We run packing halls for bagged and boxed goods, and our own fitters maintain and repair the machines.
We need a four-axis palletizing robot arm, complete with gripper and floor stand, to take loads from a conveyor and stack them on pallets.

1. Volume: 300 a year.
2. The tool flange carries 140 kg, gripper included. Single loads weigh up to 60 kg and are 90 to 200 mm high, up to 350 mm wide and 550 mm long.
3. Loads wait on a roller conveyor, 800 mm high, up to 2,500 mm from the robot's turning axis. Its rollers are 50 mm thick at 70 mm pitch; its frame lies 100 mm below their tops.
4. Pallets are 1,200 × 800 mm, with the deck 150 mm above the floor. Stacks reach 1,800 mm above the floor. Loads stay level.
5. Stations stand all round: a full 360° turn.
6. 300 loads an hour, with positions repeated within 2 mm.
7. The stand takes at most 1,200 × 2,600 mm of floor, cables included. A conveyor passes beneath it: keep 1,500 mm wide and 600 mm high free.
8. At most 2,000 kg in all.
9. Supply is 200 V three-phase, 6.5 kW, and air at 5 bar. Our other tools fit ISO 9409-1-125-6-M10.
10. If a drive of the arm or turntable runs away at top speed with full load, a mechanical stop holds it. A load stays held when current or air fails.
11. Dusty indoor halls, 0 to 40 °C.
12. Fitters change any motor, cable set or gripper on site with hand tools and a hoist, leaving the arm standing.
13. The maker machines and welds, and buys in castings. Its deburring drum takes pieces up to 300 mm, and its boring head is too small for the largest bearing seats.

# The design

**What the arm has to do**

1. **Loads.** The hand comes to about 65 kg, which leaves 75 kg of the 140 for a 60 kg load. For runaway stops I count 140 kg on top of the hand, to be safe.

2. **Stand height.** The tines' underside lies 629 mm under the wrist pivot. To pass over an 1,800 mm stack with 50 to spare, the pivot must rise to 2,479. With the shoulder 850 above its mounting face, a robot on the floor would need 1,629 above the shoulder, and the arm gives 1,359. So it stands on a bridge frame 900 high. That leaves 727 free beneath, and 1,690 between the floor plates.

3. **Arm lengths.** A lower arm of 1,150 and a forearm of 1,500 reach 2,817 to the hand's axis: 180 + 2,477 + 160, with the elbow at its straightest, 42°.

**Keeping weight off the elbow**

4. **Both arm motors sit at the shoulder.** A motor and reducer at the elbow would add 103 kg there. The lower arm's drive already holds about 3.7 kN m at 15° above level: 252 kg × 9.81 × 1.15 × cos 15°, plus 1.0 for the arm itself, from estimated masses. Another 1.1 would exceed its 4.33 kN m rating. Instead a 400 mm crank and a rod move the forearm's tail.

5. **Level loads without a motor.** Two more parallelograms, with short sides of 380 and 240, hold the wrist level. A driven wrist pitch would need another motor far out.

6. **Forearm beside the lower arm, not forked round it.** It hangs on the left, and the wrist hangs on the forearm's right, so the hand returns to the middle plane. The price is bending in the elbow shaft. The forearm is aluminium; in iron it would add about 75 kg and overload the same drive.

7. **Rods.** With the elbow at its straightest, the drive rod holds about 12 kN: 2.7 kN m / (0.4 m × sin 34°). At the drive's peak torque, with the elbow at its tightest, it reaches 58. Its 40 × 40 × 4 tube buckles near 170 kN, and its bearings bear 60 kN static. That margin of 3% rests on an assumed efficiency of 0.8, so the controller must cap this torque, or the bearings grow.

**Drives and bearings**

| Axis | Needs | Has |
|---|---|---|
| Turntable | 5.4 kN m to start and stop | 3.6 rated, 9.1 peak |
| Lower arm | 3.7 kN m held | 4.3 rated, 10.9 peak |
| Forearm | 2.7 kN m held (170 kg × 9.81 × 1.5, plus its own weight) | 4.3 rated, 10.9 peak |
| Hand | about 80 N m for 90° in 0.7 s (6.4 kg m² × 12.8 rad/s², estimated inertia) | 107 N m rated, 319 peak |

8. **One motor and reducer size on three axes.** This keeps the fitters' spares few. The ratio is 129 on the turntable and 154.8 on the arm. Each main motor has a spring brake.

9. **Second support at the shoulder.** Lifting while swinging tilts the shoulder with an estimated 10.6 kN m; the reducer's bearings allow 8.82. A trunnion in a 6022 bearing in the crank, 295 mm away, takes about 6.5 of it as 22 kN.

10. **Turntable.** A crossed roller bearing carries the tilt, so the reducer only turns. A ring ground to the measured gap keeps the two from straining each other.

**A full turn that still ends at a stop**

11. A fixed block would take its own width out of the 360°. A hanging lever instead gives way by 13° at either end of the turn. About a degree of turn later it opens the overtravel switch, then meets a crush buffer. The runaway brings 0.5 × 2,440 kg m² × 2.43² = 7.2 kJ, on estimated inertia; the buffer takes 9.3. The drive's push, up to 9.1 kN m until its power is cut, comes on top and is still to be worked out.

12. Buffers on lower arm and crank meet pins in the turret. Two more on the forearm stop the elbow before a parallelogram folds flat.

**Holding bags and cartons**

13. **Forks, not suction or side clamps.** Dusty bags leak, and suction drops its load when air fails. Side clamps would squeeze a bag out of shape. Sixteen 12 mm tines at 70 pitch pass the 20 mm gaps between the rollers. They dip about 38 below the roller tops, clear of the frame.

14. **Grip.** Half a 60 kg load and half the hold-down force are 784 N. At the tine tips that is 98 N m about the fork's shaft. The 63 mm cylinder gives 1,559 N × 0.097 m = 151 N m at 5 bar. That is at rest: a fast swing at full reach also throws the load outward with 1.0 kN (60 kg × 16.6 m/s²), and one fork's share of it must be worked out before release.

15. **Failure.** The valves stay where they are without current, and a check valve in their block traps the air when the supply fails. Alone it would let a hose that bursts beyond it open a fork and drop the load. So each fork cylinder has a piloted check valve at its closing port, which a pipe from the opening port releases. The trapped air keeps the fork shut until it has leaked from 5 bar to 3.2 (5 × 98 / 151). The dump valve can't empty these cylinders, so fitters open the vent on each by hand before they work on the forks, with no load in them.

**Cables through the turning joint**

16. The base's harness winds round a waisted column like a clock spring, 1.7 to 2.7 turns, on acetal plates. The arm's harness follows the levelling rods. Plugs part base, arm and hand, so each is renewed alone.

**Making, at 300 a year**

- Base, turntable: sand-cast grey iron.
- Turret, lower arm, crank, wrist lever: ductile iron, which yields rather than breaks in a crash.
- Forearm, elbow bracket, wrist housing, motor cover: cast A356. The elbow's seats are milled, being too large for the boring head.
- Elbow and wrist shafts, trunnion and pins: turned 42CrMo4; bearing journals are ground.
- Rods, stand, hangers and forks: sections and plate, sawn, cut or bent, then welded. The base's seat is milled after welding.
- Stop lever and post: flame-cut wear plate.
- Edges of plates over 300 mm are broken on the mill or grinder.
- Bought: motors, reducers, bearings, buffers, cylinders, valves, connectors.

**Assembly and service**

1. Weld, mill and anchor the stand; dowel and bolt on the base.
2. Fit glide plates and coil, then turntable bearing, turntable, reducer and motor.
3. Lower the turret over the motor.
4. Push the crank on to the lower arm's trunnion, hang both between the cheeks, and bolt the crank's reducer last, once the trunnion has centred it.
5. Fit elbow shaft, forearm, bracket, drive rod and rear rod, then the wrist and its upper rod. Level the flange before tightening its collision clamp.
6. Fit hand, panel, covers and leads; fill with grease.

Each main motor comes off with four screws. The turntable's lifts out behind the upright arm, with the forearm 70° down. The hand comes off with six, slung by the tubes on its hangers. Old grease from the turntable's reducer drains through the stand, so a tray goes over the conveyor.

**Check against the brief**

- Payload: met on torque. At full reach and top speed, hand and load together tilt the hand's reducer with about 0.9 kN m (140 kg × 16.6 m/s² × 0.38 m, estimated lever) against 0.88 continuous, so such programs slow the turntable.
- Load sizes: met; 73 to 229 high, 411 wide, open at the ends.
- Conveyor: met; about 2,790 reach at that height.
- Pallets: reach met for loads of full size, if the nearest load centre is 1,650 from the axis and the pallet's long side lies across (far corner √(2,100² + 325²) = 2,125); smaller loads lie both nearer in and farther out, so the buyer's smallest is to be asked; close packing is to be tested. At deck level the hand serves radii of 1,620 to 2,290.
- Turn: met, 360°.
- Rate, repeatability: to be tested.
- Power: missed at peaks; the turntable's start alone takes 6.6 kW at half speed (5.4 kN m × 1.22 rad/s), before losses. The controller must limit it, unless the buyer's supply bears such peaks.
- Stand: met, 1,010 × 2,280 with cables; passage 1,690 × 727.
- Mass: about 1,765 kg estimated; to be weighed.
- Air: met at rest, 151 N m of grip against 98 at 5 bar.
- Tool flange: met, six M10 on a 125 circle.
- Runaway: missed on the hand's axis; elsewhere buffers to be recalculated with their drives' push, their ratings confirmed, and the turntable's stop crashed once.
- Held load: to be tested with current and air supply cut. With a hose burst, trapped air holds each fork shut down to 3.2 bar; how long the valves keep it above that is to be tested too.
- Dust and temperature: the arm's joints are sealed, the gripper cylinders' bushes are not; to be tested.
- Service: provided for, with the arm slung while one of its motors, and so its brake, is off; to be tried on the first robot.

**Weak spots**

- The tines dip as the forks swing outward, so a load drops about 40 mm on to its layer, and up to about 240 where a neighbour leaves the forks no room. Nothing guides it in that fall, so it may land askew. To the buyer: do your bags and cartons bear this, or shall we work out a hand that draws its tines out flat on the free side, dearer, and heavier by at most the 15 kg that the flange still has free?
- The coiled conduit needs a life test.
- The hand's axis has neither brake nor hard stop, only the controller's limits. It needs a stop between wrist housing and tool flange, with lost motion since it turns 440°; the buffer is to be sized for hand and load at top speed. The model that follows lacks this stop, which holds up its release.
- The elbow's bearing seats may tilt their bearings by 3.9 minutes of the 4 allowed, so each pair is gauged. The shaft's bending adds to that: it is to be calculated, and the seats' tolerance narrowed to make room for it.

design.py (build123d, millimetres) builds the pieces and their assembly, and ends with product, the parts list, where each made piece names the folder of its shop programs. Its other words: bodies: what moves as one, the first standing still; joins: how the copies of a body hold; joints: a tree, each at 0 in the pose drawn; loops: pins that close a linkage; couples: gears, screws, belts and cables; followers: pushed along until they touch; order: each copy with the way it comes from, and how far; show: about six seconds of the product at work; stands: false if it is held, hung or bolted down; mounted: what a wall, door or bench holds; pushed: stays until it is moved on; yearly: how many are made in a year; spec: the ratings, loads, sizes and flows of such a product; drives: what moves each axis; tools: tool points with their payload; unit: two parts of one bought reducer or screw; harnesses: wires and cables with their ends, holds and runs, cut to length; tolerances: datums, sizes and fits that matter, by piece. Part 1 of 5:

FILE: design.py
"""Four-axis palletizing robot with a fork hand, on its bridge pedestal."""

import math
from functools import cache
from typing import NamedTuple

from build123d import *


# ---------------------------------------------------------------- how sizes are written

PITCH = {3: 0.5, 4: 0.7, 5: 0.8, 6: 1, 8: 1.25, 10: 1.5, 12: 1.75, 14: 2, 16: 2, 20: 2.5, 32: 1.5}
CENTRE = [(0, 0)]


class Cut(NamedTuple):
    """A round machined feature, from its mouth to its floor along the normal of a plane."""

    kind: str  # face, recess, seat (bored H7), ream (H7), hole, spot (flat floor), sink (90 degrees), thread, or a broken edge: rim (outside), brim (inside)
    d: float
    mouth: float
    floor: float
    at: list = CENTRE
    plane: Plane = Plane.XY
    open_d: float = 0  # what is open in its middle before it is cut
    through: bool = False
    sealed: bool = False  # an O-ring slides into it, over a lead-in of 30 degrees


class Turned(NamedTuple):
    """A turned piece: steps (diameter, from, to) along z, outside and inside, and fillets (diameter, z, radius) at the foot of shoulders."""

    outside: list
    inside: list = []
    fillets: list = []


class Pan(NamedTuple):
    """Folded sheet: outer sizes of its floor, and flanges {side in degrees: (edge corners, holes)}."""

    length: float
    width: float
    thickness: float
    radius: float
    flanges: dict
    holes: list
    windows: list = []
    edge: float = 0  # by which the free edges of its flanges are broken


def polar(radius, angle, about=(0, 0)):
    return about[0] + radius * math.cos(math.radians(angle)), about[1] + radius * math.sin(math.radians(angle))


def ring(d, count, first=0, about=(0, 0)):
    return [polar(d / 2, first + 360 * k / count, about) for k in range(count)]


def grid(x, y):
    return [(-x, -y), (x, -y), (x, y), (-x, y)]


def hub(x, y, radius):
    """An outline wraps round this circle."""
    return x, y, radius, 0


def corner(x, y, radius=0):
    """An outline turns at this point, rounded."""
    return x, y, 0, radius


def oblong(x0, y0, x1, y1, radius=0):
    return [corner(x0, y0, radius), corner(x1, y0, radius), corner(x1, y1, radius), corner(x0, y1, radius)]


def lip(half, height, radius=4):
    """A plain flange of a pan."""
    return [corner(-half, height, radius), corner(half, height, radius)], []


def radial(angle, about=(0, 0)):
    """The plane of holes that point at an upright axis: its normal runs outward, and its y is the height."""
    return Plane(about, x_dir=polar(1, angle + 90), z_dir=polar(1, angle))


class Stop(NamedTuple):
    """A buffer on a link. A pin meets it at a radius and an angle about the link's axis, going anticlockwise (1) or clockwise (-1)."""

    radius: float
    angle: float
    way: int
    reach: float  # from the pin's middle to the buffer's seat
    z: float
    parting: float  # where the draft of its horn starts
    lead: float = 10  # degrees from the pin to where the buffer's axis is a tangent

    @property
    def heading(self):
        return self.angle + self.way * self.lead

    def point(self, out, behind):
        along = self.reach + behind - self.radius * math.sin(math.radians(self.lead))
        return polar(along, self.heading + 90 * self.way, polar(out, self.heading))

    def horn(self, corners):
        """Its horn's outline, from corners (out from the link's axis, behind the seat, radius)."""
        return [corner(*self.point(out, behind), radius) for out, behind, radius in corners][::self.way]

    @property
    def seat(self):
        rise, slope = self.z - self.parting, math.tan(math.radians(DRAFT))
        at = self.point(self.radius * math.cos(math.radians(self.lead)), abs(rise) * slope)
        return Plane((*at, self.z), z_dir=(*polar(1, self.heading - 90 * self.way), math.copysign(slope, rise)))


# ---------------------------------------------------------------- axes and pose
# The arm reaches toward -x. Its pieces are drawn in side view: x backward, y up, z to the robot's left.

PEDESTAL_H = 900
SHOULDER = (-180, 850)  # from the R axis and the mounting face
LOWER_ARM_L, FOREARM_L, CRANK_L = 1150, 1500, 400
TAIL_DROP = 8  # degrees by which the forearm's tail lies under its line
POST_L, POST_ANGLE = 380, 24  # short side of the rear levelling parallelogram
LEVER_L, LEVER_ANGLE = 240, 135  # short side of the upper one
T_AXIS = (-160, 0)  # from the wrist pivot, seen from above

BASE_TURN = 4
LOWER_ARM_RISE = 39
FOREARM_FALL = 47.5
HAND_TURN = -90

R_TRAVEL, T_TRAVEL = 360, 440
LOWER_ARM_LIMITS = (15, 110)  # rise above level
FOREARM_LIMITS = (-8, 80)  # fall below level
ELBOW_LIMITS = (42, 160)  # their sum, which the controller limits too
STOP_MARGIN = 0.8  # degrees from the controller's limits to the buffers
ZERO_RISE, ZERO_FALL = 90, 0  # where pins set the zeros of O and D

TAIL_PIN = polar(CRANK_L, -TAIL_DROP)
REAR_PIN = polar(POST_L, POST_ANGLE)
FRONT_PIN = polar(LEVER_L, LEVER_ANGLE)
POST_PIN = polar(POST_L, POST_ANGLE, SHOULDER)
ROD_PLANE = 140  # of all three rods, to the left or the right
PIN_SEAT = 200  # where the heads of their pins bear

DRAFT, BLEND = 1.5, 3
STOCK = 4  # on cast faces that are machined
LEAD, SEAL_LEAD = 0.6, 2  # depth of broken edges and of the lead-in at seats and shaft ends, and where an O-ring enters
EDGE_BREAK = 0.4  # on the cut edges of plates and sections that are too large for the tumbler
TOOLING_D = 7  # holes by which large pieces are screwed to the machine's table
SLIP, PLAY = 0.04, 0.2  # taken off a shaft for a sliding fit, and off a spigot that only centres
GRIP = 0.04  # interference of a press fit
JOURNAL = 0.015  # taken off a ground journal: the middle of g6, on which a bearing's inner ring slides
DIAMOND_PLAY = 0.08  # taken off the lands of a diamond pin, so that its hole may lie 0.2 nearer or farther
DIAMOND_GRIP, DIAMOND_L, DIAMOND_SEAT = 0.02, 14, 14.5  # its shank is pressed in; shank and head are of one length, and are shut in between two blind seats
# Each crush buffer alone stops an axis that runs away at top speed with the rated load, the rotor and the fall included. Diameter, length
R_BUFFER, BUFFER, ELBOW_BUFFER, BUFFER_STUD = (70, 120), (45, 72), (56, 48), (10, 14)
FORWARD_BUFFER = (50, BUFFER[1])  # at O's forward end, where the whole arm falls on to it
DRAIN_PLUG = (10, 8)


def buffer_threads(seats):
    return {f"buffer_thread_{n}": Cut("thread", BUFFER_STUD[0], 0, -BUFFER_STUD[1] - 4, plane=seat) for n, seat in enumerate(seats, 1)}


def broken_rim(face, d):
    """Breaks the outer edge that a facing cut leaves on a boss of that diameter."""
    return face._replace(kind="rim", d=d, mouth=face.floor, floor=face.floor + math.copysign(LEAD, face.floor - face.mouth))


def broken_rims(cuts, **bosses):
    return {f"{name}_edge": broken_rim(cuts[name], d) for name, d in bosses.items()}


def broken_brim(recess):
    """Breaks the edge round the mouth of a recess."""
    return recess._replace(kind="brim", floor=recess.mouth + math.copysign(LEAD, recess.floor - recess.mouth))


def grease_outlet(d, radius, angle, face, level, rim):
    """Old grease leaves a reducer through its carrier, and the piece on it through a plug in its rim"""
    return dict(outlet_thread=Cut("thread", DRAIN_PLUG[0], rim, rim - DRAIN_PLUG[1] - 4, [(0, level)], radial(angle)),
                outlet_way=Cut("hole", d, rim, radius, [(0, level)], radial(angle)),
                outlet_mouth=Cut("hole", d + 2, face, level + math.copysign(4, level - face), [polar(radius, angle)]))


# ---------------------------------------------------------------- pedestal

FRAME_W, FRAME_L = 900, 2100
BEAM = (150, 150, 6, 12)  # hollow section: width, height, wall, corner
TOP_PLATE_T, TOP_SEAT_T, FOOT_PLATE_T = 25, 22.5, 20
FRAME_TOP = PEDESTAL_H - TOP_SEAT_T
LEG_L = FRAME_TOP - BEAM[0] - FOOT_PLATE_T
CROSS_BEAM_L = FRAME_W - 2 * BEAM[0]
LEG_X, LEG_Y = (FRAME_W - BEAM[0]) / 2, (FRAME_L - BEAM[0]) / 2
CROSS_BEAM_Y = 375
FOOT_BOLTS = [polar(425, side + way * angle) for side in (0, 180) for way in (1, -1) for angle in (37, 45)]
TOP_PLATE = oblong(-440, -450, 440, 450, 10)
TOP_PLATE_HOLES = [(0, 0, 240)]
FOOT_DOWEL_ANGLE, FOOT_DOWEL_DEPTH = 41, 21
FOOT_DOWELS, FOOT_DOWEL = ring(850, 2, FOOT_DOWEL_ANGLE), (16, 45)  # one round pin and one diamond pin
TOP_PLATE_LAND = Cut("face", 970, TOP_PLATE_T, TOP_SEAT_T, open_d=660)  # the base's seat, milled flat on the welded frame
TOP_PLATE_BEVEL = 3.5  # round the flame-cut edge; 1 of it is left beside the seat
TOP_PLATE_CUTS = dict(
    seat_edge=broken_brim(TOP_PLATE_LAND),
    tooling_holes=Cut("hole", TOOLING_D, TOP_PLATE_T, 0, ring(560, 6), through=True),
    foot_threads=Cut("thread", 20, TOP_SEAT_T, 0, FOOT_BOLTS, through=True),
    dowel_seat=Cut("ream", FOOT_DOWEL[0], TOP_SEAT_T, 0, FOOT_DOWELS[:1], through=True),
    diamond_seat=Cut("ream", FOOT_DOWEL[0], TOP_SEAT_T, TOP_SEAT_T - DIAMOND_SEAT, FOOT_DOWELS[1:]),
)
FOOT_PLATE = oblong(-130, -130, 130, 130, 15)  # levelled on shims and grouted
ANCHOR_HOLES = [(x, y, 22) for x, y in grid(100, 100)]
END_PANEL, END_PANEL_T = oblong(-420, -250, 420, 0, 5), 6
CLEAT_Y, CLEAT_T, CLEAT_H = -935, 20, 25
CLEAT_GROOVES = [(-85, 30), (-25, 12), (10, 10), (65, 12)]  # place, cable
CLEAT_SCREWS = [(-118, CLEAT_T / 2), (118, CLEAT_T / 2)]
CLEAT = [corner(-132, 0), *[c for x, d in CLEAT_GROOVES for c in (corner(x - d / 2, 0), corner(x - d / 2, d / 2, d / 2), corner(x + d / 2, d / 2, d / 2), corner(x + d / 2, 0))],
         corner(132, 0), corner(132, CLEAT_H, 3), corner(-132, CLEAT_H, 3)]
CLEAT_CUTS = dict(screw_holes=Cut("hole", 6.6, -CLEAT_H, 0, CLEAT_SCREWS, Plane.XZ, through=True))
END_BEAM_CUTS = dict(cleat_threads=Cut("thread", 6, BEAM[1] / 2, BEAM[1] / 2 - BEAM[2], [(x, CLEAT_Y + LEG_Y) for x, _ in CLEAT_SCREWS], through=True))

# ---------------------------------------------------------------- main drive, the same on R, O and D
# z runs from the reducer's output face toward the motor.

CARRIER_D, CASE_PILOT_D, CASE_D = 290, 328, 370  # size 450 cycloidal reducer
CASE_SEAT, CASE_BACK, GEAR_ROOM, MOTOR_FACE = 90, 125, 135, 160
CASE_BOLTS = ring(345, 24, 7.5)
PLANETS = ring(168, 3)
CARRIER_BOLTS = [polar(125, group + angle) for group in (0, 120, 240) for angle in (36, 52, 68, 84)]
CARRIER_BOLT_SEAT = 102
CARRIER_RECESS = 5
MOTOR_SQUARE, MOTOR_PILOT_D, MOTOR_SHAFT_D, MOTOR_SHAFT_L = 180, 114.3, 42, 55  # 180 mm servo flange; with the short shaft R's motor lifts out behind the upright arm, the forearm 70 degrees down
MOTOR_BOLTS = ring(200, 4, 45)
MOTOR_FLANGE_T, STATOR_END, BRAKE_END, ENCODER_END = 18, 185, 255, 300
POWER_SOCKET, ENCODER_SOCKET = (0, -112, 220), (0, -70, 278)  # mouths
MOTOR_KEY = (12, 8, 40)  # DIN 6885 A
GREASE_PORTS = ring(270, 2)  # inlet and vent
PULLER_SCREWS = [polar(135, 60), polar(135, 120)]  # blanked on the left side
OUTLET_R, OUTLET_ANGLE = 104, 240  # of the ways through the carrier
MOTOR_FLANGE_CUTS = dict(
    case_pilot=Cut("seat", CASE_PILOT_D, CASE_BACK, GEAR_ROOM, open_d=100, sealed=True),
    motor_pilot=Cut("seat", MOTOR_PILOT_D, GEAR_ROOM, MOTOR_FACE - 1.5, open_d=100),
    o_ring_step=Cut("recess", 122.5, MOTOR_FACE, MOTOR_FACE - 2.3, open_d=100),
    motor_lead_in=Cut("sink", MOTOR_PILOT_D + 2 * LEAD, MOTOR_FACE - 2.3, CASE_BACK),
    case_holes=Cut("hole", 13.5, MOTOR_FACE, CASE_BACK, CASE_BOLTS, through=True),
    motor_threads=Cut("thread", 12, MOTOR_FACE, MOTOR_FACE - 15, MOTOR_BOLTS),  # blind, as grease lies behind
    grease_ports=Cut("thread", 10, MOTOR_FACE, GEAR_ROOM, GREASE_PORTS, through=True),
    puller_threads=Cut("thread", 8, MOTOR_FACE, MOTOR_FACE - 12, PULLER_SCREWS),
)

# ---------------------------------------------------------------- base: z from the mounting face, connectors toward -y

DRUM_R, DRUM_H = 380, 275
BEARING_Z, BEARING_H = 230, 50  # turntable bearing
BEARING_BORE, BEARING_RACE, BEARING_OD = 500, 570, 640
INNER_BOLTS, OUTER_BOLTS = ring(530, 24, 7.5), ring(606, 20, 9)
NIPPLE_AT = [polar(303, -54)]
R_OUTPUT_Z = 220
# The fitting ring is ground to the gap measured under R's carrier, within 0.02, so that the turntable bearing and the reducer's own don't strain each other
FITTING_D, FITTING_BORE, FITTING_T = CARRIER_D - 1, 216, 2.5
FITTING_HOLES = [(x, y, 17.5) for x, y in CARRIER_BOLTS] + [(0, 0, FITTING_BORE)]
COLUMN_R, COLUMN_HEAD_R, COLUMN_SEAT, COLUMN_ROOF = 120, 160, R_OUTPUT_Z - FITTING_T, 190  # it carries torque only, and its waist gives the cable coil room
PANEL_Y = 425
PANEL_SCREWS = [(x, z) for x in (-176, 176) for z in (17, 112, 206)] + [(x, 17) for x in (-88, 0, 88)]
BASE_DRUM = [corner(0, -STOCK), corner(DRUM_R + 6, -STOCK), corner(DRUM_R, DRUM_H, 8), corner(329, DRUM_H, 4), corner(326, BEARING_Z - 2),
             corner(323, BEARING_Z - 5), corner(288, BEARING_Z - 5), corner(285, BEARING_Z - 2), corner(283, BEARING_Z + 10), corner(0, BEARING_Z + 10)]
BASE_ROOM = [corner(COLUMN_R, 20, 10), corner(368, 20, 28), corner(364, 255, 8), corner(345, 255, 8), corner(343, 208), corner(333, 198), corner(245, 198), corner(240, 203), corner(240, 300),
             corner(COLUMN_HEAD_R, 300), corner(COLUMN_HEAD_R, 183), corner(COLUMN_HEAD_R - 6, 177), corner(COLUMN_R, 168, 15)]  # the cable coil lies here
BASE_COLUMN_ROOM = [corner(0, -40), corner(339, -40), corner(340, -STOCK), corner(334, 4), corner(COLUMN_R - 5, 4), corner(COLUMN_R - 17, 16), corner(COLUMN_R - 22, COLUMN_ROOF, 15), corner(0, COLUMN_ROOF)]
BASE_SNOUT, BASE_SNOUT_H = oblong(-192, -PANEL_Y - 10, 192, -300, 12), 228
BASE_SILL = 30
BASE_WINDOW = oblong(-162, BASE_SILL, 162, 198, 15)
BASE_FOOT, BASE_FOOT_H = [corner(*polar(370, 29), 5), hub(*FOOT_BOLTS[0], 28), hub(*FOOT_BOLTS[1], 28), corner(*polar(370, 53), 5)], 26
# The harness winds round the column like a clock spring, in a conduit: 1.7 turns at one end of R's travel, 2.7 at the other, and never bent backward.
LOOP_CLIP_ANGLE = -30  # the coil's fixed end
LOOP_CLIP_AT = [polar(295, LOOP_CLIP_ANGLE)]
EARTH_AT = [(-45, -395)]
BASE_FLOOR = 20
GLIDE_ANGLES, GLIDE_T = range(0, 350, 50), 4  # the coil slides on these plates, and round the column on a tape
GLIDE = [corner(*polar(COLUMN_R + 16, -24), 3), *[corner(*polar(339, a), r) for a, r in ((-24.2, 3), (-12, 300), (0, 300), (12, 300), (24.2, 3))],
         corner(*polar(COLUMN_R + 16, 24), 3), corner(COLUMN_R + 17, 0, 100)]
GUARD_R, GUARD_W, GUARD_T = 282, 18, 20  # two stacked arcs keep the coil off the panel's leads
GUARD_SIDE = [(-139, 8), (-124, 250), (-104, 250), (-84, 250), (-64, 250), (-49, 8)]  # angle, rounding
GUARD = [corner(*polar(GUARD_R + side * GUARD_W / 2, a), r) for side in (1, -1) for a, r in GUARD_SIDE[::side]]
GUARD_SCREWS = [polar(GUARD_R - 3, a) for a in (-135, -85)]  # between the glide plates
GUARD_CUTS = dict(screw_holes=Cut("hole", 6.6, GUARD_T, 0, GUARD_SCREWS, through=True))
GLIDE_SCREWS = [(200, -15), (200, 15)]  # radius, angle
GLIDE_CUTS = dict(screw_holes=Cut("hole", 5.5, GLIDE_T, 0, [polar(*p) for p in GLIDE_SCREWS], through=True), sinks=Cut("sink", 11.2, GLIDE_T, 0, [polar(*p) for p in GLIDE_SCREWS]))
GLIDE_TAPE = (2 * COLUMN_R, 2 * COLUMN_R + 1, 32, 152)
RIM_R, POST_SEAT, POST_FOOT, POST_TOP, POST_HALF, POST_T = 352, 232, 260, 333, 90, 35  # R's stop post stands in a notch of the rim, whose ends take the blow
POST_SIDE = [(POST_HALF, POST_SEAT, 2), (POST_HALF, POST_FOOT, 2), (28, POST_FOOT, 10), (20, POST_TOP, 5)]
STOP_POST = [*[corner(*c) for c in POST_SIDE], *[corner(-x, z, r) for x, z, r in POST_SIDE[::-1]]]
POST_SCREWS = [(x, RIM_R) for x in (-73, -48, 48, 73)]
STOP_POST_CUTS = dict(screw_holes=Cut("hole", 13.5, -POST_SEAT, -POST_FOOT, [(x, POST_T / 2) for x, _ in POST_SCREWS], Plane.XZ, through=True))
POST_NOTCH, POST_BLOCK = (-POST_HALF - 1, 305, POST_HALF + 1, 395), oblong(-150, 300, 150, 400)
R_ZERO_ANGLE = 38  # a pin drops through the turret into the rim when R stands in its middle
DRUM_PLUGS, DRUM_PLUG, DRUM_PLUG_FACE = [(0, 60), (0, 205)], (20, 14), DRUM_R + 6
BASE_CUTS = dict(
    underside=Cut("face", 970, -STOCK, 0, open_d=670),
    drain_holes=Cut("hole", TOOLING_D, 4, BASE_FLOOR, ring(440, 8, 22.5), through=True),  # they take the clamping screws on the mill too
    foot_holes=Cut("hole", 22, 0, BASE_FOOT_H, FOOT_BOLTS, through=True),
    dowel_seat=Cut("ream", FOOT_DOWEL[0], 0, BASE_FOOT_H, FOOT_DOWELS[:1], through=True),
    diamond_seat=Cut("ream", FOOT_DOWEL[0], 0, DIAMOND_SEAT, FOOT_DOWELS[1:]),
    floor_threads=Cut("thread", 6, 4, BASE_FLOOR, LOOP_CLIP_AT + GUARD_SCREWS, through=True),
    earth_thread=Cut("thread", 6, 0, BASE_SILL, EARTH_AT, through=True),
    glide_threads=Cut("thread", 5, 4, BASE_FLOOR, [polar(r, turn + a) for turn in GLIDE_ANGLES for r, a in GLIDE_SCREWS], through=True),
    column_top=Cut("face", 330, BEARING_Z + 10, R_OUTPUT_Z + CARRIER_RECESS),
    carrier_seat=Cut("seat", CARRIER_D, R_OUTPUT_Z + CARRIER_RECESS, COLUMN_SEAT),
    carrier_threads=Cut("thread", 16, COLUMN_SEAT, R_OUTPUT_Z - 32, CARRIER_BOLTS),
    outlet_thread=Cut("thread", DRAIN_PLUG[0], COLUMN_SEAT, COLUMN_ROOF, through=True),  # old grease drains through the pedestal
    bearing_threads=Cut("thread", 12, BEARING_Z, 198, INNER_BOLTS, through=True),
    post_threads=Cut("thread", 12, POST_SEAT, 200, POST_SCREWS, through=True),
    zero_hole=Cut("ream", 10, DRUM_H, DRUM_H - 12, [polar(RIM_R, R_ZERO_ANGLE - 90)]),
    plug_threads=Cut("thread", DRUM_PLUG[0], DRUM_PLUG_FACE, DRUM_R - 16, DRUM_PLUGS, Plane.YZ, through=True),
    panel_threads=Cut("thread", 6, PANEL_Y, PANEL_Y - 12, PANEL_SCREWS, Plane.XZ),
)
BEARING_LAND = Cut("face", BEARING_RACE + 4, BEARING_Z + 10, BEARING_Z, open_d=BEARING_BORE - SLIP)  # leaves the bearing's spigot

PANEL_Z = 120  # its middle; in the panel y points down and z into the base
PANEL_SOCKETS = dict(power=(-118, 35, 63), encoder=(-30, 35, 25), air=(40, 35, 16), signal=(110, 35, 25))  # x, y, thread
SOCKET_OUT, SOCKET_IN, POWER_PLUG_L = 22, 14, 70
BATTERY_Y = -44
BATTERY_SCREWS = [(-62, 0), (62, 0)]
PANEL = Pan(398, 230, 2, 2,
            {0: lip(111, 85), 180: lip(111, 85), 270: ([corner(-195, 85, 2), corner(-170, 85, 2), corner(0, 2, 386), corner(170, 85, 2), corner(195, 85, 2)], [])},
            [(x, PANEL_Z - z, 6.6) for x, z in PANEL_SCREWS] + [(x, y, d + 0.4) for x, y, d in PANEL_SOCKETS.values()] + [(x, BATTERY_Y, 8.75) for x, _ in BATTERY_SCREWS],
            [oblong(-50, BATTERY_Y - 27, 50, BATTERY_Y + 27, 4)], edge=EDGE_BREAK)
BOARD_L, BOARD_W, BOARD_T, BOARD_LIFT = 90, 46, 1.6, 8
BOARD_HOLES, HOLDER_PEGS = grid(40.5, 18.5), [(-23.2, 17, 2.6), (23.2, 5, 2.6)]
BATTERY_COVER, BATTERY_COVER_T = oblong(-74, -34, 74, 34, 5), 2
BATTERY_COVER_HOLES = [(x, y, 6.6) for x, y in BATTERY_SCREWS] + [(x, y, 4.2) for x, y in BOARD_HOLES]

# ---------------------------------------------------------------- turntable and turret: z from the mounting face

TABLE_Z = BEARING_Z + BEARING_H
TURRET_Z, FLANGE_TOP, DECK_Z, DECK_TOP = 314, 338, 550, 580
TURRET_PILOT_D, TABLE_PARTING = 560, 297
TABLE_FLOOR = R_OUTPUT_Z + CASE_SEAT
RISER_R, RISER_ANGLE, HANGER_ANGLE = 213, 180, 125  # where the harness comes up, and where it hangs under the table
RISER_WINDOW = [hub(*polar(RISER_R, RISER_ANGLE + a), 26) for a in (-7, 7)]  # 52 x 104: a motor plug of 46 passes beside the harness
HANGER_AT, GUIDE_AT = [polar(226, HANGER_ANGLE)], [polar(227, HANGER_ANGLE - 40)]  # a guide holds the opening coil in, so that it does not bend at its clip; both clear the base's raw bore
TURRET_DOWEL_ANGLE, DOWEL = 126, (10, 30)  # the spigot centres the turret, and one diamond pin clocks it
TURRET_DOWEL_AT = [polar(303, TURRET_DOWEL_ANGLE)]
TABLE_CUTS = dict(
    underside=Cut("face", BEARING_OD + 10, TABLE_Z - STOCK, TABLE_Z, open_d=BEARING_RACE),
    top=Cut("face", BEARING_OD + 10, TURRET_Z + STOCK, TURRET_Z, open_d=TURRET_PILOT_D - 4 * STOCK),
    turret_pilot=Cut("seat", TURRET_PILOT_D, TURRET_Z, TABLE_FLOOR, open_d=310),
    case_seat=Cut("seat", CASE_PILOT_D, TABLE_FLOOR, TABLE_Z + 3, open_d=310, through=True),
    bearing_holes=Cut("hole", 13.5, TURRET_Z, TABLE_Z, OUTER_BOLTS, through=True),
    dowel_seat=Cut("ream", DOWEL[0], TURRET_Z, TURRET_Z - DIAMOND_SEAT, TURRET_DOWEL_AT),
    grease_way=Cut("hole", 5, TURRET_Z, TABLE_Z, NIPPLE_AT, through=True),
    case_threads=Cut("thread", 12, TABLE_FLOOR, TABLE_Z + 3, CASE_BOLTS, through=True),
    pillar_threads=Cut("thread", 10, TABLE_FLOOR, TABLE_Z + 3, HANGER_AT + GUIDE_AT, through=True),
)
HANGER_L, GUIDE_L = 150, 200

NECK_R, NECK_BORE_R, DECK_R = 256, 240, 300
CHEEK_R, CHEEK_OUT, CHEEK_IN, CHEEK_RING = 202, 275, 195, 185
LIFTING_PADS, LIFTING_PAD_Z = [(SHOULDER[0], -236), (SHOULDER[0], 236)], 1066  # for DIN 580 M16 eyebolts
ARM_FACE = 125  # output faces of the O and D reducers, each side of the middle plane
TURRET_NECK = [corner(0, TABLE_FLOOR - STOCK), corner(BEARING_OD / 2, TABLE_FLOOR - STOCK), corner(BEARING_OD / 2, FLANGE_TOP, 3), corner(NECK_R, FLANGE_TOP, 10),
               corner(NECK_R, DECK_Z, 10), corner(DECK_R, DECK_Z, 5), corner(DECK_R, DECK_TOP, 6), corner(0, DECK_TOP)]
TURRET_COLUMNS = oblong(-85, -CHEEK_OUT, 85, CHEEK_OUT, 8)
TURRET_COLUMN_ROOM = oblong(-68, -258, 68, 258, 10)
CHEEK = [corner(-310, DECK_Z, 20), corner(205, DECK_Z, 9), hub(*SHOULDER, CHEEK_R), corner(SHOULDER[0] - CHEEK_R, 605, 20)]
CHEEK_POCKET = [corner(-300, DECK_TOP + 2, 10), corner(165, DECK_TOP + 2, 10), corner(28, 850, 7), corner(5, 646, 200), corner(-295, 646, 10), corner(-328, 612, 10)]
POCKET_FLOOR = CHEEK_OUT - 22
CHEEK_LUG_X, CHEEK_LUG_OUT = SHOULDER[0] + 160, 250  # a square lug on the left cheek, with two blanked threads for the user's bracket
CHEEK_LUG, CHEEK_LUG_SCREWS = oblong(SHOULDER[0], 940, CHEEK_LUG_X, 1050, 6), [(-225, 1000), (-225, 1032)]
TURRET_NOSE = [corner(-310, DECK_Z, 20), corner(60, DECK_Z), corner(60, DECK_TOP), corner(-305, DECK_TOP, 20), corner(SHOULDER[0] - CHEEK_R, 640, 5), corner(SHOULDER[0] - CHEEK_R, 605, 20)]
NOSE_DRAINS, DRAIN_FLAT_D, DRAIN_FLAT_Z = [(-345, y) for y in (-150, -50, 50, 150)], 18, 584  # a flat is cast into the slope under each, for the drill and a screw's head
TURRET_RIB = [corner(-316, FLANGE_TOP - 5), corner(-245, FLANGE_TOP - 5), corner(-245, DECK_Z + 5), corner(-268, DECK_Z + 5)]
POST = [corner(186, DECK_Z, 8), corner(245, DECK_Z, 12), corner(112, 885, 70), hub(*POST_PIN, 48), corner(-42, 1000, 10)]
POST_ROOT = [corner(160, DECK_Z + 1, 8), corner(236, DECK_Z + 1, 10), corner(102, 885, 70), corner(95, 1018, 15), corner(-50, 988, 10)]
POST_BOSS_D = 90
PLATE_IN, PLATE_OUT = 168, 197  # the post, the elbow bracket and the wrist lever lie in one plane on the right
CONDUIT_BOX, CONDUIT_BOX_Z = oblong(20, 190, 140, 298, 8), (478, DECK_Z + 4)
CONDUIT_MOUTH = (140, 262, 514)
LEAD_HOLES = [(-150, 495)]  # the leads of the O and D motors leave the neck here
LEAD_WAY_D, LEAD_BOSS_D, LEAD_BOSS_Y = 50, 70, 236  # their plugs pass once the split grommets are out
NECK_CLIP_ANGLE, NECK_CLIP_Z = -66, 460
STOP_R, STOP_ANGLE, STOP_D, STOP_HEAD_D = 240, 227, 50, 56  # for the 110 kN at which the forward buffer crushes
STOP_AT = [polar(STOP_R, STOP_ANGLE, SHOULDER)]
STOP_SCREWS = [(side * (CHEEK_IN + CHEEK_OUT) / 2, STOP_AT[0][1]) for side in (1, -1)]
ZERO_R, ZERO_D, ZERO_ANGLES = 220, 8, {-1: 280, 1: 268}  # pins pass through the cheeks into lower arm and crank

# R's full turn needs a stop with lost motion. The post pushes the hanging stop lever 13 degrees aside at either end of the turn.
# A degree of R further its cam opens the switch, and keeps it open
STOP_LEAN = 17  # the lever leans in under the deck
STOP_PAD = Plane(Pos(278, 0, 493) * Rot(0, -STOP_LEAN, 0) * Plane.YZ.location)  # lever and switch lie on it: x to the robot's right, y up
STOP_LEVER_T, STOP_LEVER_ARM, STOP_LEVER_L, STOP_SPRING_H = 30, 138, 224, 12
STOP_PIVOT_D, STOP_BOSS_D, STOP_BOSS_L = 35, 72, 70
GUK30 = (30, 1.5, 45, 12)
STOP_PIVOT_HEAD, STOP_PIVOT_END = STOP_LEVER_T + STOP_SPRING_H, -STOP_BOSS_L - 15
STOP_PIVOT = Turned([(GUK30[0], STOP_PIVOT_END, -67), (27.5, -67, -63), (STOP_PIVOT_D - SLIP, -63, STOP_PIVOT_HEAD), (48, STOP_PIVOT_HEAD, STOP_PIVOT_HEAD + 8)])
STOP_PIVOT_THREADS = [(*GUK30[:2], STOP_PIVOT_END, -67)]
STOP_PIVOT_CUTS = dict(spanner_holes=Cut("hole", 5, STOP_PIVOT_HEAD + 8, STOP_PIVOT_HEAD + 2, ring(24, 2)))
CAM_LOW, CAM_HIGH = 42, 46
CAM = [(CAM_HIGH, 46, 3), (CAM_HIGH, 33, 40), (CAM_HIGH, 20, 3), (CAM_LOW, 14, 3)]  # radius, angle, rounding
STRIKER = hub(0, -STOP_LEVER_ARM, 34)  # it stands proud of the flanks, so that it alone meets a buffer
STOP_LEVER = [hub(0, 0, STOP_BOSS_D / 2), *[corner(*polar(r, 180 - a), k) for r, a, k in CAM], *[corner(*polar(r, 180 + a), k) for r, a, k in CAM[::-1]], corner(-27, -45, 10),
              corner(-28, -105, 30), STRIKER, corner(-20, -168, 10), corner(-20, -STOP_LEVER_L, 3), corner(20, -STOP_LEVER_L, 3), corner(20, -168, 10), STRIKER, corner(28, -105, 30)]
STOP_LEVER_CUTS = dict(pivot_seat=Cut("seat", STOP_PIVOT_D, STOP_LEVER_T, 0, through=True))
# Each buffer rises along the striker's arc. It sits on an ear that runs out between two of the turret's screws, rooted in neck and flange
R_BUFFER_RISE, R_BUFFER_FACE = 25, (15, -135)  # the face's middle from the lever's pivot, along and across the buffer
EAR_SEATS = [Plane(STOP_PAD.location * Rot(0, 0, side * R_BUFFER_RISE) * Pos(side * (R_BUFFER_FACE[0] + R_BUFFER[1]), R_BUFFER_FACE[1], STOP_LEVER_T / 2) * Rot(0, -90 * side, 0))
             for side in (1, -1)]
EAR_Y, EAR_BACK, EAR_END, EAR_Z = 188, 240, 352, (POST_TOP + 4, 483)
EAR = [corner(*polar(NECK_R - 10, 14)), corner(*polar(NECK_R, 29), 45), corner(310, EAR_Y, 20), corner(EAR_END, EAR_Y, 6), corner(EAR_END, EAR_BACK, 24), corner(276, EAR_BACK, 30),
       corner(*polar(NECK_R, 43), 25), corner(*polar(NECK_R - 10, 58))]
EAR_BOSS_D, EAR_BOSS_L = R_BUFFER[0] + 6, 30
BUFFER_ROOM = [corner(0, 0), corner(EAR_BOSS_D / 2 + 4, 0, 8), corner(60, 18), corner(60, 40), corner(0, 40)]  # a crushed buffer bulges
POST_WAY = oblong(BEARING_OD / 2 - 1, TABLE_Z, 2 * EAR_END, EAR_Z[0], 10)  # the stop post passes under the ears
R_ZERO_AT, R_ZERO_TOP = [polar(RIM_R, R_ZERO_ANGLE)], EAR_Z[0] + 80
SWITCH_X, SWITCH_L, SWITCH_W = -82, 52, 30  # EN 50047 limit switch
SWITCH_SCREWS = [(SWITCH_X - 6, y) for y in (-10, 10)]
STOP_PADS = [(oblong(-STOP_BOSS_D / 2 - 2, -STOP_BOSS_D / 2 - 2, STOP_BOSS_D / 2 + 2, 72, 16), 44), (oblong(SWITCH_X - 30, -18, SWITCH_X + 4, 18, 5), 64)]  # outline, depth
SWITCH_LEAD_ANGLE, SWITCH_LEAD_Z = -52, 455
ROLLER_D, ROLLER_X = 11, -CAM_LOW - 6
RATING_PLATE, RATING_PLATE_T, RATING_PLATE_Z = oblong(-55, -42, 55, 42, 4), 1, 410
RATING_PLATE_HOLES = [(x, y, 3.4) for x, y in grid(49, 36)]


def cheek_cuts(side):
    seat = side * (ARM_FACE + CASE_SEAT)
    room = Cut("recess", CASE_D + 3, side * CHEEK_OUT, seat + side * STOCK, [SHOULDER], Plane.XZ, open_d=CASE_D - STOCK)
    return dict(
        case_room=room,
        room_edge=broken_brim(room),
        case_face=Cut("recess", CASE_D + 3, seat + side * STOCK, seat, [SHOULDER], Plane.XZ, open_d=318),
        case_seat=Cut("seat", CASE_PILOT_D, seat, side * CHEEK_RING, [SHOULDER], Plane.XZ, open_d=318, through=True),
        case_threads=Cut("thread", 12, seat, side * CHEEK_RING, ring(345, 24, 7.5, SHOULDER), Plane.XZ, through=True),
        stop_seat=Cut("hole", STOP_D, side * CHEEK_OUT, side * CHEEK_IN, STOP_AT, Plane.XZ, through=True),  # honed
        lead_way=Cut("hole", LEAD_WAY_D, side * LEAD_BOSS_Y, side * 160, LEAD_HOLES, Plane.XZ, through=True),
        stop_seat_edge=Cut("sink", STOP_D + 2 * LEAD, side * CHEEK_OUT, 0, STOP_AT, Plane.XZ),
        lead_way_edge=Cut("sink", LEAD_WAY_D + 2 * LEAD, side * LEAD_BOSS_Y, 0, LEAD_HOLES, Plane.XZ),
        zero_hole=Cut("ream", ZERO_D, side * CHEEK_OUT, side * POCKET_FLOOR, [polar(ZERO_R, ZERO_ANGLES[side], SHOULDER)], Plane.XZ, through=True),
    )


TURRET_LEFT_CUTS = cheek_cuts(1)
TURRET_RIGHT_CUTS = dict(
    **cheek_cuts(-1),
    pin_face=Cut("face", 100, -PIN_SEAT - STOCK, -PIN_SEAT, [POST_PIN], Plane.XZ),
    pin_seat=Cut("seat", 40, -PIN_SEAT, -PLATE_IN, [POST_PIN], Plane.XZ, through=True),
    pin_threads=Cut("thread", 6, -PIN_SEAT, -PIN_SEAT + 14, ring(68, 6, 0, POST_PIN), Plane.XZ),
)
TURRET_CUTS = dict(
    spigot_end=Cut("face", BEARING_OD + 10, TABLE_FLOOR - STOCK, TABLE_FLOOR + 0.5, open_d=470),
    bearing_holes=Cut("hole", 13.5, TURRET_Z, FLANGE_TOP, OUTER_BOLTS, through=True),
    dowel_seat=Cut("ream", DOWEL[0], TURRET_Z, TURRET_Z + DIAMOND_SEAT, TURRET_DOWEL_AT),
    nipple_thread=Cut("thread", 6, TURRET_Z, FLANGE_TOP, NIPPLE_AT, through=True),
    conduit_thread=Cut("thread", 32, CONDUIT_MOUTH[0], 124, [CONDUIT_MOUTH[1:]], Plane.YZ, through=True),
    drain_holes=Cut("hole", TOOLING_D, DRAIN_FLAT_Z, 625, NOSE_DRAINS, through=True),  # they take the clamping screws on the mill
    tooling_holes=Cut("hole", TOOLING_D, DECK_Z - 10, DECK_TOP, [(x, side * y) for x, y in ((138, 162), (168, 152)) for side in (-1, 1)], through=True),
    lifting_threads=Cut("thread", 16, LIFTING_PAD_Z, SHOULDER[1] + CASE_D / 2 + 1, LIFTING_PADS, through=True),
    stop_threads=Cut("thread", 8, SHOULDER[0] - CHEEK_R, STOP_AT[0][0] - STOP_D / 2 + 1, STOP_SCREWS, Plane.YZ, through=True),
    lug_threads=Cut("thread", 8, CHEEK_LUG_X, CHEEK_LUG_X - 14, CHEEK_LUG_SCREWS, Plane.YZ),
    switch_lead_way=Cut("hole", 20, NECK_R, NECK_BORE_R - 1, [(0, SWITCH_LEAD_Z)], radial(SWITCH_LEAD_ANGLE), through=True),
    clip_thread=Cut("thread", 6, NECK_R, NECK_BORE_R - 1, [(0, NECK_CLIP_Z)], radial(NECK_CLIP_ANGLE), through=True),
    switch_threads=Cut("thread", 4, 0, -12, SWITCH_SCREWS, STOP_PAD),
    pivot_hole=Cut("hole", STOP_PIVOT_D, 0, -STOP_BOSS_L, CENTRE, STOP_PAD, through=True),
    **buffer_threads(EAR_SEATS),
    zero_way=Cut("spot", 14, EAR_Z[1], R_ZERO_TOP, R_ZERO_AT),
    zero_hole=Cut("ream", 10, R_ZERO_TOP, EAR_Z[0], R_ZERO_AT, through=True),
    plate_threads=Cut("thread", 3, -CHEEK_OUT, 7 - CHEEK_OUT, [(x, RATING_PLATE_Z + y) for x, y, _ in RATING_PLATE_HOLES], Plane.XZ),
)
TURRET_LAND = Cut("face", BEARING_OD + 10, TABLE_FLOOR + 0.5, TURRET_Z, open_d=TURRET_PILOT_D - PLAY)  # leaves the spigot
TURRET_EDGES = dict(flange_edge=broken_rim(TURRET_LAND, BEARING_OD), neck_edge=broken_brim(TURRET_LAND._replace(d=2 * NECK_BORE_R)))
TURRET_RIGHT_CUTS |= broken_rims(TURRET_RIGHT_CUTS, pin_face=POST_BOSS_D)
STOP_PIN = Turned([(STOP_HEAD_D, 110, CHEEK_IN), (STOP_D - SLIP, CHEEK_IN, CHEEK_OUT)])
BUFFER_REACH, BUFFER_Z = STOP_HEAD_D / 2 + BUFFER[1], 130
HORN, HORN_TOP = [(135, 0, 7), (259, 0, 7), (246, 34, 8), (80, 72, 7)], 154
HORN_RELIEF_D, HORN_ROOT = CASE_PILOT_D + 16, 128  # it steps back round the reducer's case

# ---------------------------------------------------------------- rod pivots, in two sizes inside


class Pivot(NamedTuple):
    bore: float
    outside: float
    width: float  # of the bearing
    eye_d: float
    eye_w: float
    land_d: float
    head_d: float
    head_screws: list
    screw: int
    groove_d: float  # DIN 472
    clip_t: float

    @property
    def faces(self):
        return ROD_PLANE - self.width / 2, ROD_PLANE + self.width / 2


LARGE = Pivot(30, 62, 25, 84, 46, 40, 88, ring(68, 6), 12, 65, 2)
REAR = LARGE._replace(width=23.8)  # two rows at an angle keep the kinked rod from rolling over
SMALL = Pivot(20, 47, 20.6, 64, 38, 28, 64, ring(47, 4, 45), 8, 49.5, 1.75)
PIN_END, PIN_TOP, PIN_SCREW_SEAT = 119, 212, 205
SLEEVE_END, SLEEVE_SCREW_SEAT = 92, 110


def pin_shape(p):
    return Turned([(p.bore - JOURNAL, PIN_END, p.faces[1]), (p.land_d - SLIP, p.faces[1], PIN_SEAT), (p.head_d, PIN_SEAT, PIN_TOP)])


def pin_cuts(p):
    return dict(end_thread=Cut("thread", p.screw, PIN_END, PIN_END + 2 * p.screw + 2),
                head_holes=Cut("hole", 6.6, PIN_TOP, PIN_SEAT, p.head_screws, through=True),
                head_spots=Cut("spot", 11, PIN_TOP, PIN_SCREW_SEAT, p.head_screws))


def sleeve_shape(p):
    return Turned([(p.land_d - SLIP, SLEEVE_END, p.faces[0])],
                  [(1.5 * p.screw + 2, SLEEVE_END, SLEEVE_SCREW_SEAT), (p.screw + 1, SLEEVE_SCREW_SEAT, PIN_END - 1), (p.bore + SLIP, PIN_END - 1, p.faces[0])])


def eye_shape(p):
    low, high = ROD_PLANE - p.eye_w / 2, ROD_PLANE + p.eye_w / 2
    groove = p.faces[0] - p.clip_t - 0.15
    return Turned([(p.eye_d, low, high)], [(p.outside, low, groove), (p.groove_d, groove, p.faces[0]), (p.outside, *p.faces), (p.outside - 6, p.faces[1], high)])


def pin_seat_cuts(p, at, side, inner):
    """The seat and threads that a link has for one pin."""
    return {f"pin_seat_{p.land_d}": Cut("seat", p.land_d, side * PIN_SEAT, side * inner, [at], through=True),
            f"pin_threads_{p.land_d}": Cut("thread", 6, side * PIN_SEAT, side * (PIN_SEAT - 14), [(at[0] + x, at[1] + y) for x, y in p.head_screws])}


DRIVE_TUBE, REAR_TUBE, UPPER_TUBE = (40, 40, 4, 8), (60, 30, 5, 10), (30, 30, 2.5, 5)
KINK_ANGLES, KINK_R = (42, 18), 250  # at the post and at the elbow
REAR_TRIM = 34  # the tube ends this far from the middle of each eye
KINK_LEGS = [LOWER_ARM_L * math.sin(math.radians(a)) / math.sin(math.radians(sum(KINK_ANGLES))) for a in KINK_ANGLES[::-1]]
STUD_FOOT = ROD_PLANE + REAR_TUBE[1] / 2
STUD_TOP = 228
STUD = Turned([(16, STUD_FOOT, STUD_TOP)])
STUD_CUTS = dict(clip_thread=Cut("thread", 6, STUD_TOP, STUD_TOP - 12))
REAR_STUDS, UPPER_STUDS = (720, 330), (330, 720, 1110)  # from the rod's elbow end

# ---------------------------------------------------------------- lower arm and crank: the shoulder is the origin

ELBOW = [(-LOWER_ARM_L, 0)]
LOWER_ARM = [hub(0, 0, 175), corner(-330, 100, 400), corner(-950, 100, 500), hub(*ELBOW[0], 115), corner(-1030, -170, 250)]
LOWER_ARM_SIDES, LOWER_ARM_PARTING, LOWER_ARM_WALL = (-105, 75), -15, 12
HORN_FOOT = -90
LOWER_ARM_STOPS = [Stop(STOP_R, STOP_ANGLE + rise + way * STOP_MARGIN, way, BUFFER_REACH, -BUFFER_Z, HORN_FOOT) for rise, way in zip(LOWER_ARM_LIMITS, (-1, 1))]
# Two buffers on the forearm's inner side stop the elbow before rod or forearm strike. They meet the lower arm's back and front, where its wall is thickened.
ELBOW_STRIKES = [(215, 100), (365, -171)]  # from the elbow
ANVIL, ANVIL_FOOT = oblong(-50, -32, 50, 5, 10), -15  # about each of these places, with y out of the wall
# While the casting freezes, a rib feeds each anvil from the right wall, and posts feed the two left hubs from the right ones
ANVIL_RIB = oblong(-45, -38, 45, 5, 10)
ELBOW_POSTS, ELBOW_POST_D = ring(138, 2, 90, ELBOW[0]), 30
SHOULDER_POST_R, SHOULDER_POST_D, SHOULDER_POST_COUNT = 118, 40, 3

SHOULDER_POST_FOOT = [hub(x, 0, SHOULDER_POST_D / 2 + 6) for x in (60, SHOULDER_POST_R)]
STRIKES = [Pos(x, y) * Rot(0, 0, 180 * (y < 0)) for x, y in ELBOW_STRIKES]
SHAFT_FACE, ELBOW_LEFT_FACE = -108, 78
REDUCER_BOSS_D, SHAFT_BOSS_D = 316, 164
SHAFT_BOLTS = ring(132, 8, 22.5)
# The lower arm is carried at both sides: by O's reducer, and by a trunnion in a bearing of the crank, 295 away.
# Of a tilting moment of 10600 N m that bearing takes about 6500, as 22 kN, and leaves O's reducer under half of its 8820.
B6022, SHOULDER_BEARING_Z = (110, 170, 28), 96  # bore, outside, width
TRUNNION_SEAT, TRUNNION_FLANGE, TRUNNION_ROOT = 61, 73, 40
TRUNNION_END = SHOULDER_BEARING_Z + B6022[2] - 1
TRUNNION_JOURNALS = [(B6022[0] - JOURNAL, 90, TRUNNION_END)]
TRUNNION = Turned([(100 - SLIP, TRUNNION_ROOT + 3, TRUNNION_SEAT), (156, TRUNNION_SEAT, TRUNNION_FLANGE), (112, TRUNNION_FLANGE, 90), *TRUNNION_JOURNALS],
                  [(70, TRUNNION_ROOT + 3, TRUNNION_END)])
TRUNNION_CUTS = dict(flange_holes=Cut("hole", 11, TRUNNION_SEAT, TRUNNION_FLANGE, SHAFT_BOLTS, through=True))
LIFTING_LUGS, LIFTING_LUG_Z = (-440, -770), 25
LUG_SCREWS, LUG_SCREW_SEAT = [(x + step, LIFTING_LUG_Z) for x in LIFTING_LUGS for step in (-20, 20)], 97  # they blank the threads for the lifting lugs
LUG_FLAT_L, LUG_FLAT_W, DISC_CUTTER_D = 60, 22, 63  # each pair bears on a flat that a disc cutter mills
LUG_FLAT = [hub(end * LUG_FLAT_L / 2, LUG_SCREW_SEAT + DISC_CUTTER_D / 2, DISC_CUTTER_D / 2) for end in (-1, 1)]
LUG_PAD_Y = 82
LUG_PAD = oblong(-36, LUG_PAD_Y, 36, 105, 6)  # thickens the wall behind each pair
LOWER_ARM_CUTS = dict(
    tooling_holes=Cut("hole", TOOLING_D, *LOWER_ARM_SIDES, [(-170, 90), (-245, -70), (-1050, -60)], through=True),
    reducer_face=Cut("face", 330, -ARM_FACE - CARRIER_RECESS - STOCK, -ARM_FACE - CARRIER_RECESS, open_d=140),
    shaft_face=Cut("face", 176, SHAFT_FACE - STOCK, SHAFT_FACE, ELBOW, open_d=80),
    carrier_seat=Cut("seat", CARRIER_D, -ARM_FACE - CARRIER_RECESS, -ARM_FACE, open_d=140),
    shaft_seat=Cut("seat", 100, SHAFT_FACE, -70, ELBOW, open_d=88, through=True),
    carrier_threads=Cut("thread", 16, -ARM_FACE, -88, CARRIER_BOLTS, through=True),
    shaft_threads=Cut("thread", 10, SHAFT_FACE, SHAFT_FACE + 22, [(x - LOWER_ARM_L, y) for x, y in SHAFT_BOLTS]),
    left_face=Cut("face", 176, ELBOW_LEFT_FACE + STOCK, ELBOW_LEFT_FACE, ELBOW, open_d=80),
    left_relief=Cut("recess", 115, ELBOW_LEFT_FACE, 66, ELBOW, open_d=84),
    left_seat=Cut("seat", 100, 66, 40, ELBOW, open_d=88, through=True),
    trunnion_face=Cut("recess", 159, LOWER_ARM_SIDES[1], TRUNNION_SEAT, open_d=84),
    trunnion_seat=Cut("seat", 100, TRUNNION_SEAT, TRUNNION_ROOT, open_d=88, through=True),
    trunnion_threads=Cut("thread", 10, TRUNNION_SEAT, TRUNNION_ROOT, SHAFT_BOLTS, through=True),
    lifting_threads=Cut("thread", 12, -LUG_SCREW_SEAT, -LUG_PAD_Y, LUG_SCREWS, Plane.XZ, through=True),
    zero_hole=Cut("ream", ZERO_D, -HORN_TOP, 16 - HORN_TOP, [polar(ZERO_R, ZERO_ANGLES[-1] + ZERO_RISE)]),
    **buffer_threads(stop.seat for stop in LOWER_ARM_STOPS),
    **grease_outlet(6, OUTLET_R, OUTLET_ANGLE, -ARM_FACE, -115, 159),
)
LOWER_ARM_CUTS |= broken_rims(LOWER_ARM_CUTS, reducer_face=REDUCER_BOSS_D, shaft_face=SHAFT_BOSS_D, left_face=SHAFT_BOSS_D)

CRANK_HUB_R, CRANK_BOSS_D = 166, 94
CRANK = [hub(CRANK_L, 0, 58), hub(0, 0, CRANK_HUB_R)]
CRANK_SIDES, CRANK_PARTING = (88, 190), 100
CRANK_STOPS = [Stop(STOP_R, STOP_ANGLE + TAIL_DROP - fall + way * STOP_MARGIN, way, BUFFER_REACH, BUFFER_Z, CRANK_PARTING) for fall, way in zip(FOREARM_LIMITS, (1, -1))]
FORK_GAP = (113, 167)
CRANK_STEP = [corner(-300, -300, 20), corner(140, -300, 20), corner(140, -160, 20), hub(0, 0, 208), corner(140, 160, 20), corner(140, 300, 20), corner(-300, 300, 20)]
CRANK_SLOT = [corner(236, -78, 15), corner(350, -52, 10), corner(380, -130, 10), corner(520, -130, 10), corner(520, 200, 10), corner(90, 200, 10), corner(175, 70, 10), corner(236, 40, 15)]
CRANK_CUTS = dict(
    tooling_holes=Cut("hole", TOOLING_D + 1, *CRANK_SIDES, [*[stop.point(186, 26) for stop in CRANK_STOPS], (300, 0)], through=True),
    reducer_face=Cut("face", 324, ARM_FACE + CARRIER_RECESS + STOCK, ARM_FACE + CARRIER_RECESS, open_d=140),
    pin_face=Cut("face", 100, PIN_SEAT + STOCK, PIN_SEAT, [(CRANK_L, 0)]),
    carrier_seat=Cut("seat", CARRIER_D, ARM_FACE + CARRIER_RECESS, ARM_FACE, open_d=140),
    bearing_seat=Cut("seat", B6022[1] - GRIP, ARM_FACE, SHOULDER_BEARING_Z, open_d=150),
    carrier_threads=Cut("thread", 16, ARM_FACE, CRANK_SIDES[0], CARRIER_BOLTS, through=True),
    **pin_seat_cuts(LARGE, (CRANK_L, 0), 1, CRANK_SIDES[0]),
    zero_hole=Cut("ream", ZERO_D, HORN_TOP, HORN_TOP - 16, [polar(ZERO_R, ZERO_ANGLES[1] + TAIL_DROP - ZERO_FALL)]),
    **buffer_threads(stop.seat for stop in CRANK_STOPS),
    **grease_outlet(6, OUTLET_R, OUTLET_ANGLE, ARM_FACE, 104, CRANK_HUB_R),
)
CRANK_CUTS |= broken_rims(CRANK_CUTS, reducer_face=REDUCER_BOSS_D, pin_face=CRANK_BOSS_D)

# ---------------------------------------------------------------- elbow and forearm: the elbow is the origin


class Taper(NamedTuple):
    """A taper roller bearing to ISO 355."""

    bore: float
    outside: float
    width: float
    cone: float
    cup: float
    grip: float  # of its cup in aluminium, which is warmed to take it; it stays tight to 60 C
    corner: float  # the least radius of its cone's bore, which clears the shaft's fillet


T30216, T30210 = Taper(80, 140, 28.25, 26, 22, 0.1, 2.5), Taper(50, 90, 21.75, 20, 17, 0.07, 1.5)
ELBOW_FILLET, WRIST_FILLET, BARREL_FILLET = 2, 1.2, 0.5  # where the shafts are bent most: behind the inner cones, and at the wrist housing
ELBOW_CUPS, WRIST_CUPS, BRACKET_CUPS = (128, 160), (120, 175), (167, 175)  # the shoulder between each pair of cups
GUK80, GUK55, GUK50 = (80, 2, 105, 18), (55, 2, 75, 15), (50, 1.5, 70, 14)  # lock nuts with a nylon ring: thread, pitch, outside, thickness
WRIST = [(-FOREARM_L, 0)]
FOREARM = [hub(*WRIST[0], 68), corner(-1050, -34, 3000), corner(-560, -34, 500), corner(-140, -128, 600), hub(*TAIL_PIN, 72), corner(70, 187, 620), corner(-760, 187, 4500)]
FOREARM_SIDES, FOREARM_PARTING, FOREARM_WALL = (87, 213), 150, 9
HUB_IN, HUB_OUT = 85, 215
HUB_D, ELBOW_HUB_D = 122, 180  # under the bearing caps, and round the elbow's seal
ELBOW_CAP_Z = 207
FOREARM_SLOT = [corner(10, -220, 10), corner(640, -220, 10), hub(*TAIL_PIN, 54), corner(125, -60, 20), corner(118, -97, 10), corner(10, -97, 10)]
CORE_WINDOWS = [oblong(x - 70, y - 16, x + 70, y + 16, 15) for x, y in ((-560, 100), (-900, 75))]
CAP_SCREWS, ELBOW_CAP_SCREWS = ring(105, 4, 45), ring(170, 4, 45)
STOP_LUG_SIDE, STOP_LUG_BLEND = [(42, 0, 14), (42, 28, 20), (20, 80, 22)], 10
STOP_LUG = [*[corner(*c) for c in STOP_LUG_SIDE], *[corner(-x, y, r) for x, y, r in STOP_LUG_SIDE[::-1]]]
STOP_RIB, STOP_LUG_END, ELBOW_BUFFER_Z = oblong(-9, -70, 9, 80, 8), 0, 34  # the rib ties the lug to the outer wall
STOP_LUGS = [Rot(0, 0, -bend - way * STOP_MARGIN) * strike * Pos(0, ELBOW_BUFFER[1] - 2) for strike, bend, way in zip(STRIKES, ELBOW_LIMITS, (-1, 1))]
STOP_LUG_ROOT = FOREARM_SIDES[0] + 4
# The inner wall is thicker round each lug; in the tail, which the rod's slot leaves open, as far as the elbow's sleeve
FOREARM_PADS = [oblong(-80, -200, 440, 140, 70), oblong(-550, -20, -290, 260, 70)]
FOREARM_PAD_WALL, FOREARM_PAD_SLOPE = 24, 14
ELBOW_SEATS = [Plane(lug * Pos(0, 0, STOP_LUG_ROOT) * Rot(90 + DRAFT, 0, 0) * Pos(0, ELBOW_BUFFER_Z - STOP_LUG_ROOT)) for lug in STOP_LUGS]
FOREARM_CUTS = dict(
    tooling_holes=Cut("hole", TOOLING_D, *FOREARM_SIDES, [(160, 60), (-1370, -20)], through=True),
    wrist_face=Cut("face", 130, HUB_OUT + STOCK, HUB_OUT, WRIST, open_d=60),
    cap_recess=Cut("recess", 221, FOREARM_SIDES[1], ELBOW_CAP_Z, open_d=110),
    pin_recess=Cut("recess", 91, FOREARM_SIDES[1], PIN_SEAT, [TAIL_PIN]),
    outer_elbow_seat=Cut("seat", T30216.outside - T30216.grip, ELBOW_CAP_Z, ELBOW_CUPS[1], open_d=110),
    outer_wrist_seat=Cut("seat", T30210.outside - T30210.grip, HUB_OUT, WRIST_CUPS[1], WRIST, open_d=68),
    elbow_cap_threads=Cut("thread", 5, ELBOW_CAP_Z, ELBOW_CAP_Z - 13, ELBOW_CAP_SCREWS),
    wrist_cap_threads=Cut("thread", 5, HUB_OUT, HUB_OUT - 13, [(x - FOREARM_L, y) for x, y in CAP_SCREWS]),
    **pin_seat_cuts(LARGE, TAIL_PIN, 1, FOREARM_SIDES[0]),
    inner_elbow_face=Cut("face", 190, HUB_IN - STOCK, HUB_IN, open_d=110),
    inner_wrist_face=Cut("face", 130, HUB_IN - STOCK, HUB_IN, WRIST, open_d=60),
    inner_elbow_seat=Cut("seat", T30216.outside - T30216.grip, HUB_IN, ELBOW_CUPS[0], open_d=110),
    inner_wrist_seat=Cut("seat", T30210.outside - T30210.grip, HUB_IN, WRIST_CUPS[0], WRIST, open_d=68),
    elbow_shoulder=Cut("recess", T30216.outside - 14, *ELBOW_CUPS, open_d=110, through=True),  # a disc cutter passes these, and finishes the inner seats in line with the outer
    wrist_shoulder=Cut("recess", T30210.outside - 10, *WRIST_CUPS, WRIST, open_d=68, through=True),
    **buffer_threads(ELBOW_SEATS),
)
FOREARM_CUTS |= {f"{name}_edge": broken_brim(FOREARM_CUTS[name]) for name in ("cap_recess", "pin_recess")}
FOREARM_CUTS |= broken_rims(FOREARM_CUTS, wrist_face=HUB_D, inner_wrist_face=HUB_D, inner_elbow_face=ELBOW_HUB_D)
ELBOW_CONES = (ELBOW_CUPS[0] - T30216.width, ELBOW_CUPS[1] + T30216.width)
WRIST_CONES = (WRIST_CUPS[0] - T30210.width, WRIST_CUPS[1] + T30210.width)
BRACKET_CONES = (BRACKET_CUPS[0] - T30210.width, BRACKET_CUPS[1] + T30210.width)
SHAFT_FLANGE = SHAFT_FACE - 12
ELBOW_JOURNALS = [(T30210.bore - JOURNAL, -191, -BRACKET_CONES[0]), (T30216.bore - JOURNAL, ELBOW_CONES[0], 182)]
ELBOW_SHAFT = Turned([(50, -213, -195), (47.5, -195, -191), ELBOW_JOURNALS[0], (70, -BRACKET_CONES[0], SHAFT_FLANGE), (156, SHAFT_FLANGE, SHAFT_FACE),
                      (100 - SLIP, SHAFT_FACE, ELBOW_CONES[0]), ELBOW_JOURNALS[1], (77, 182, 187), (80, 187, 208)],
                     fillets=[(*ELBOW_JOURNALS[1][:2], ELBOW_FILLET)])
ELBOW_SHAFT_THREADS = [(*GUK80[:2], 208, 187), (*GUK50[:2], -213, -195)]  # diameter, pitch, from, to
ELBOW_SHAFT_CUTS = dict(flange_holes=Cut("hole", 11, SHAFT_FLANGE, SHAFT_FACE, SHAFT_BOLTS, through=True))
ELBOW_CAP = Turned([(140 - PLAY, ELBOW_CAP_Z - 4, ELBOW_CAP_Z), (220, ELBOW_CAP_Z, HUB_OUT + 1)], [(124, ELBOW_CAP_Z - 4, ELBOW_CAP_Z + 4)])
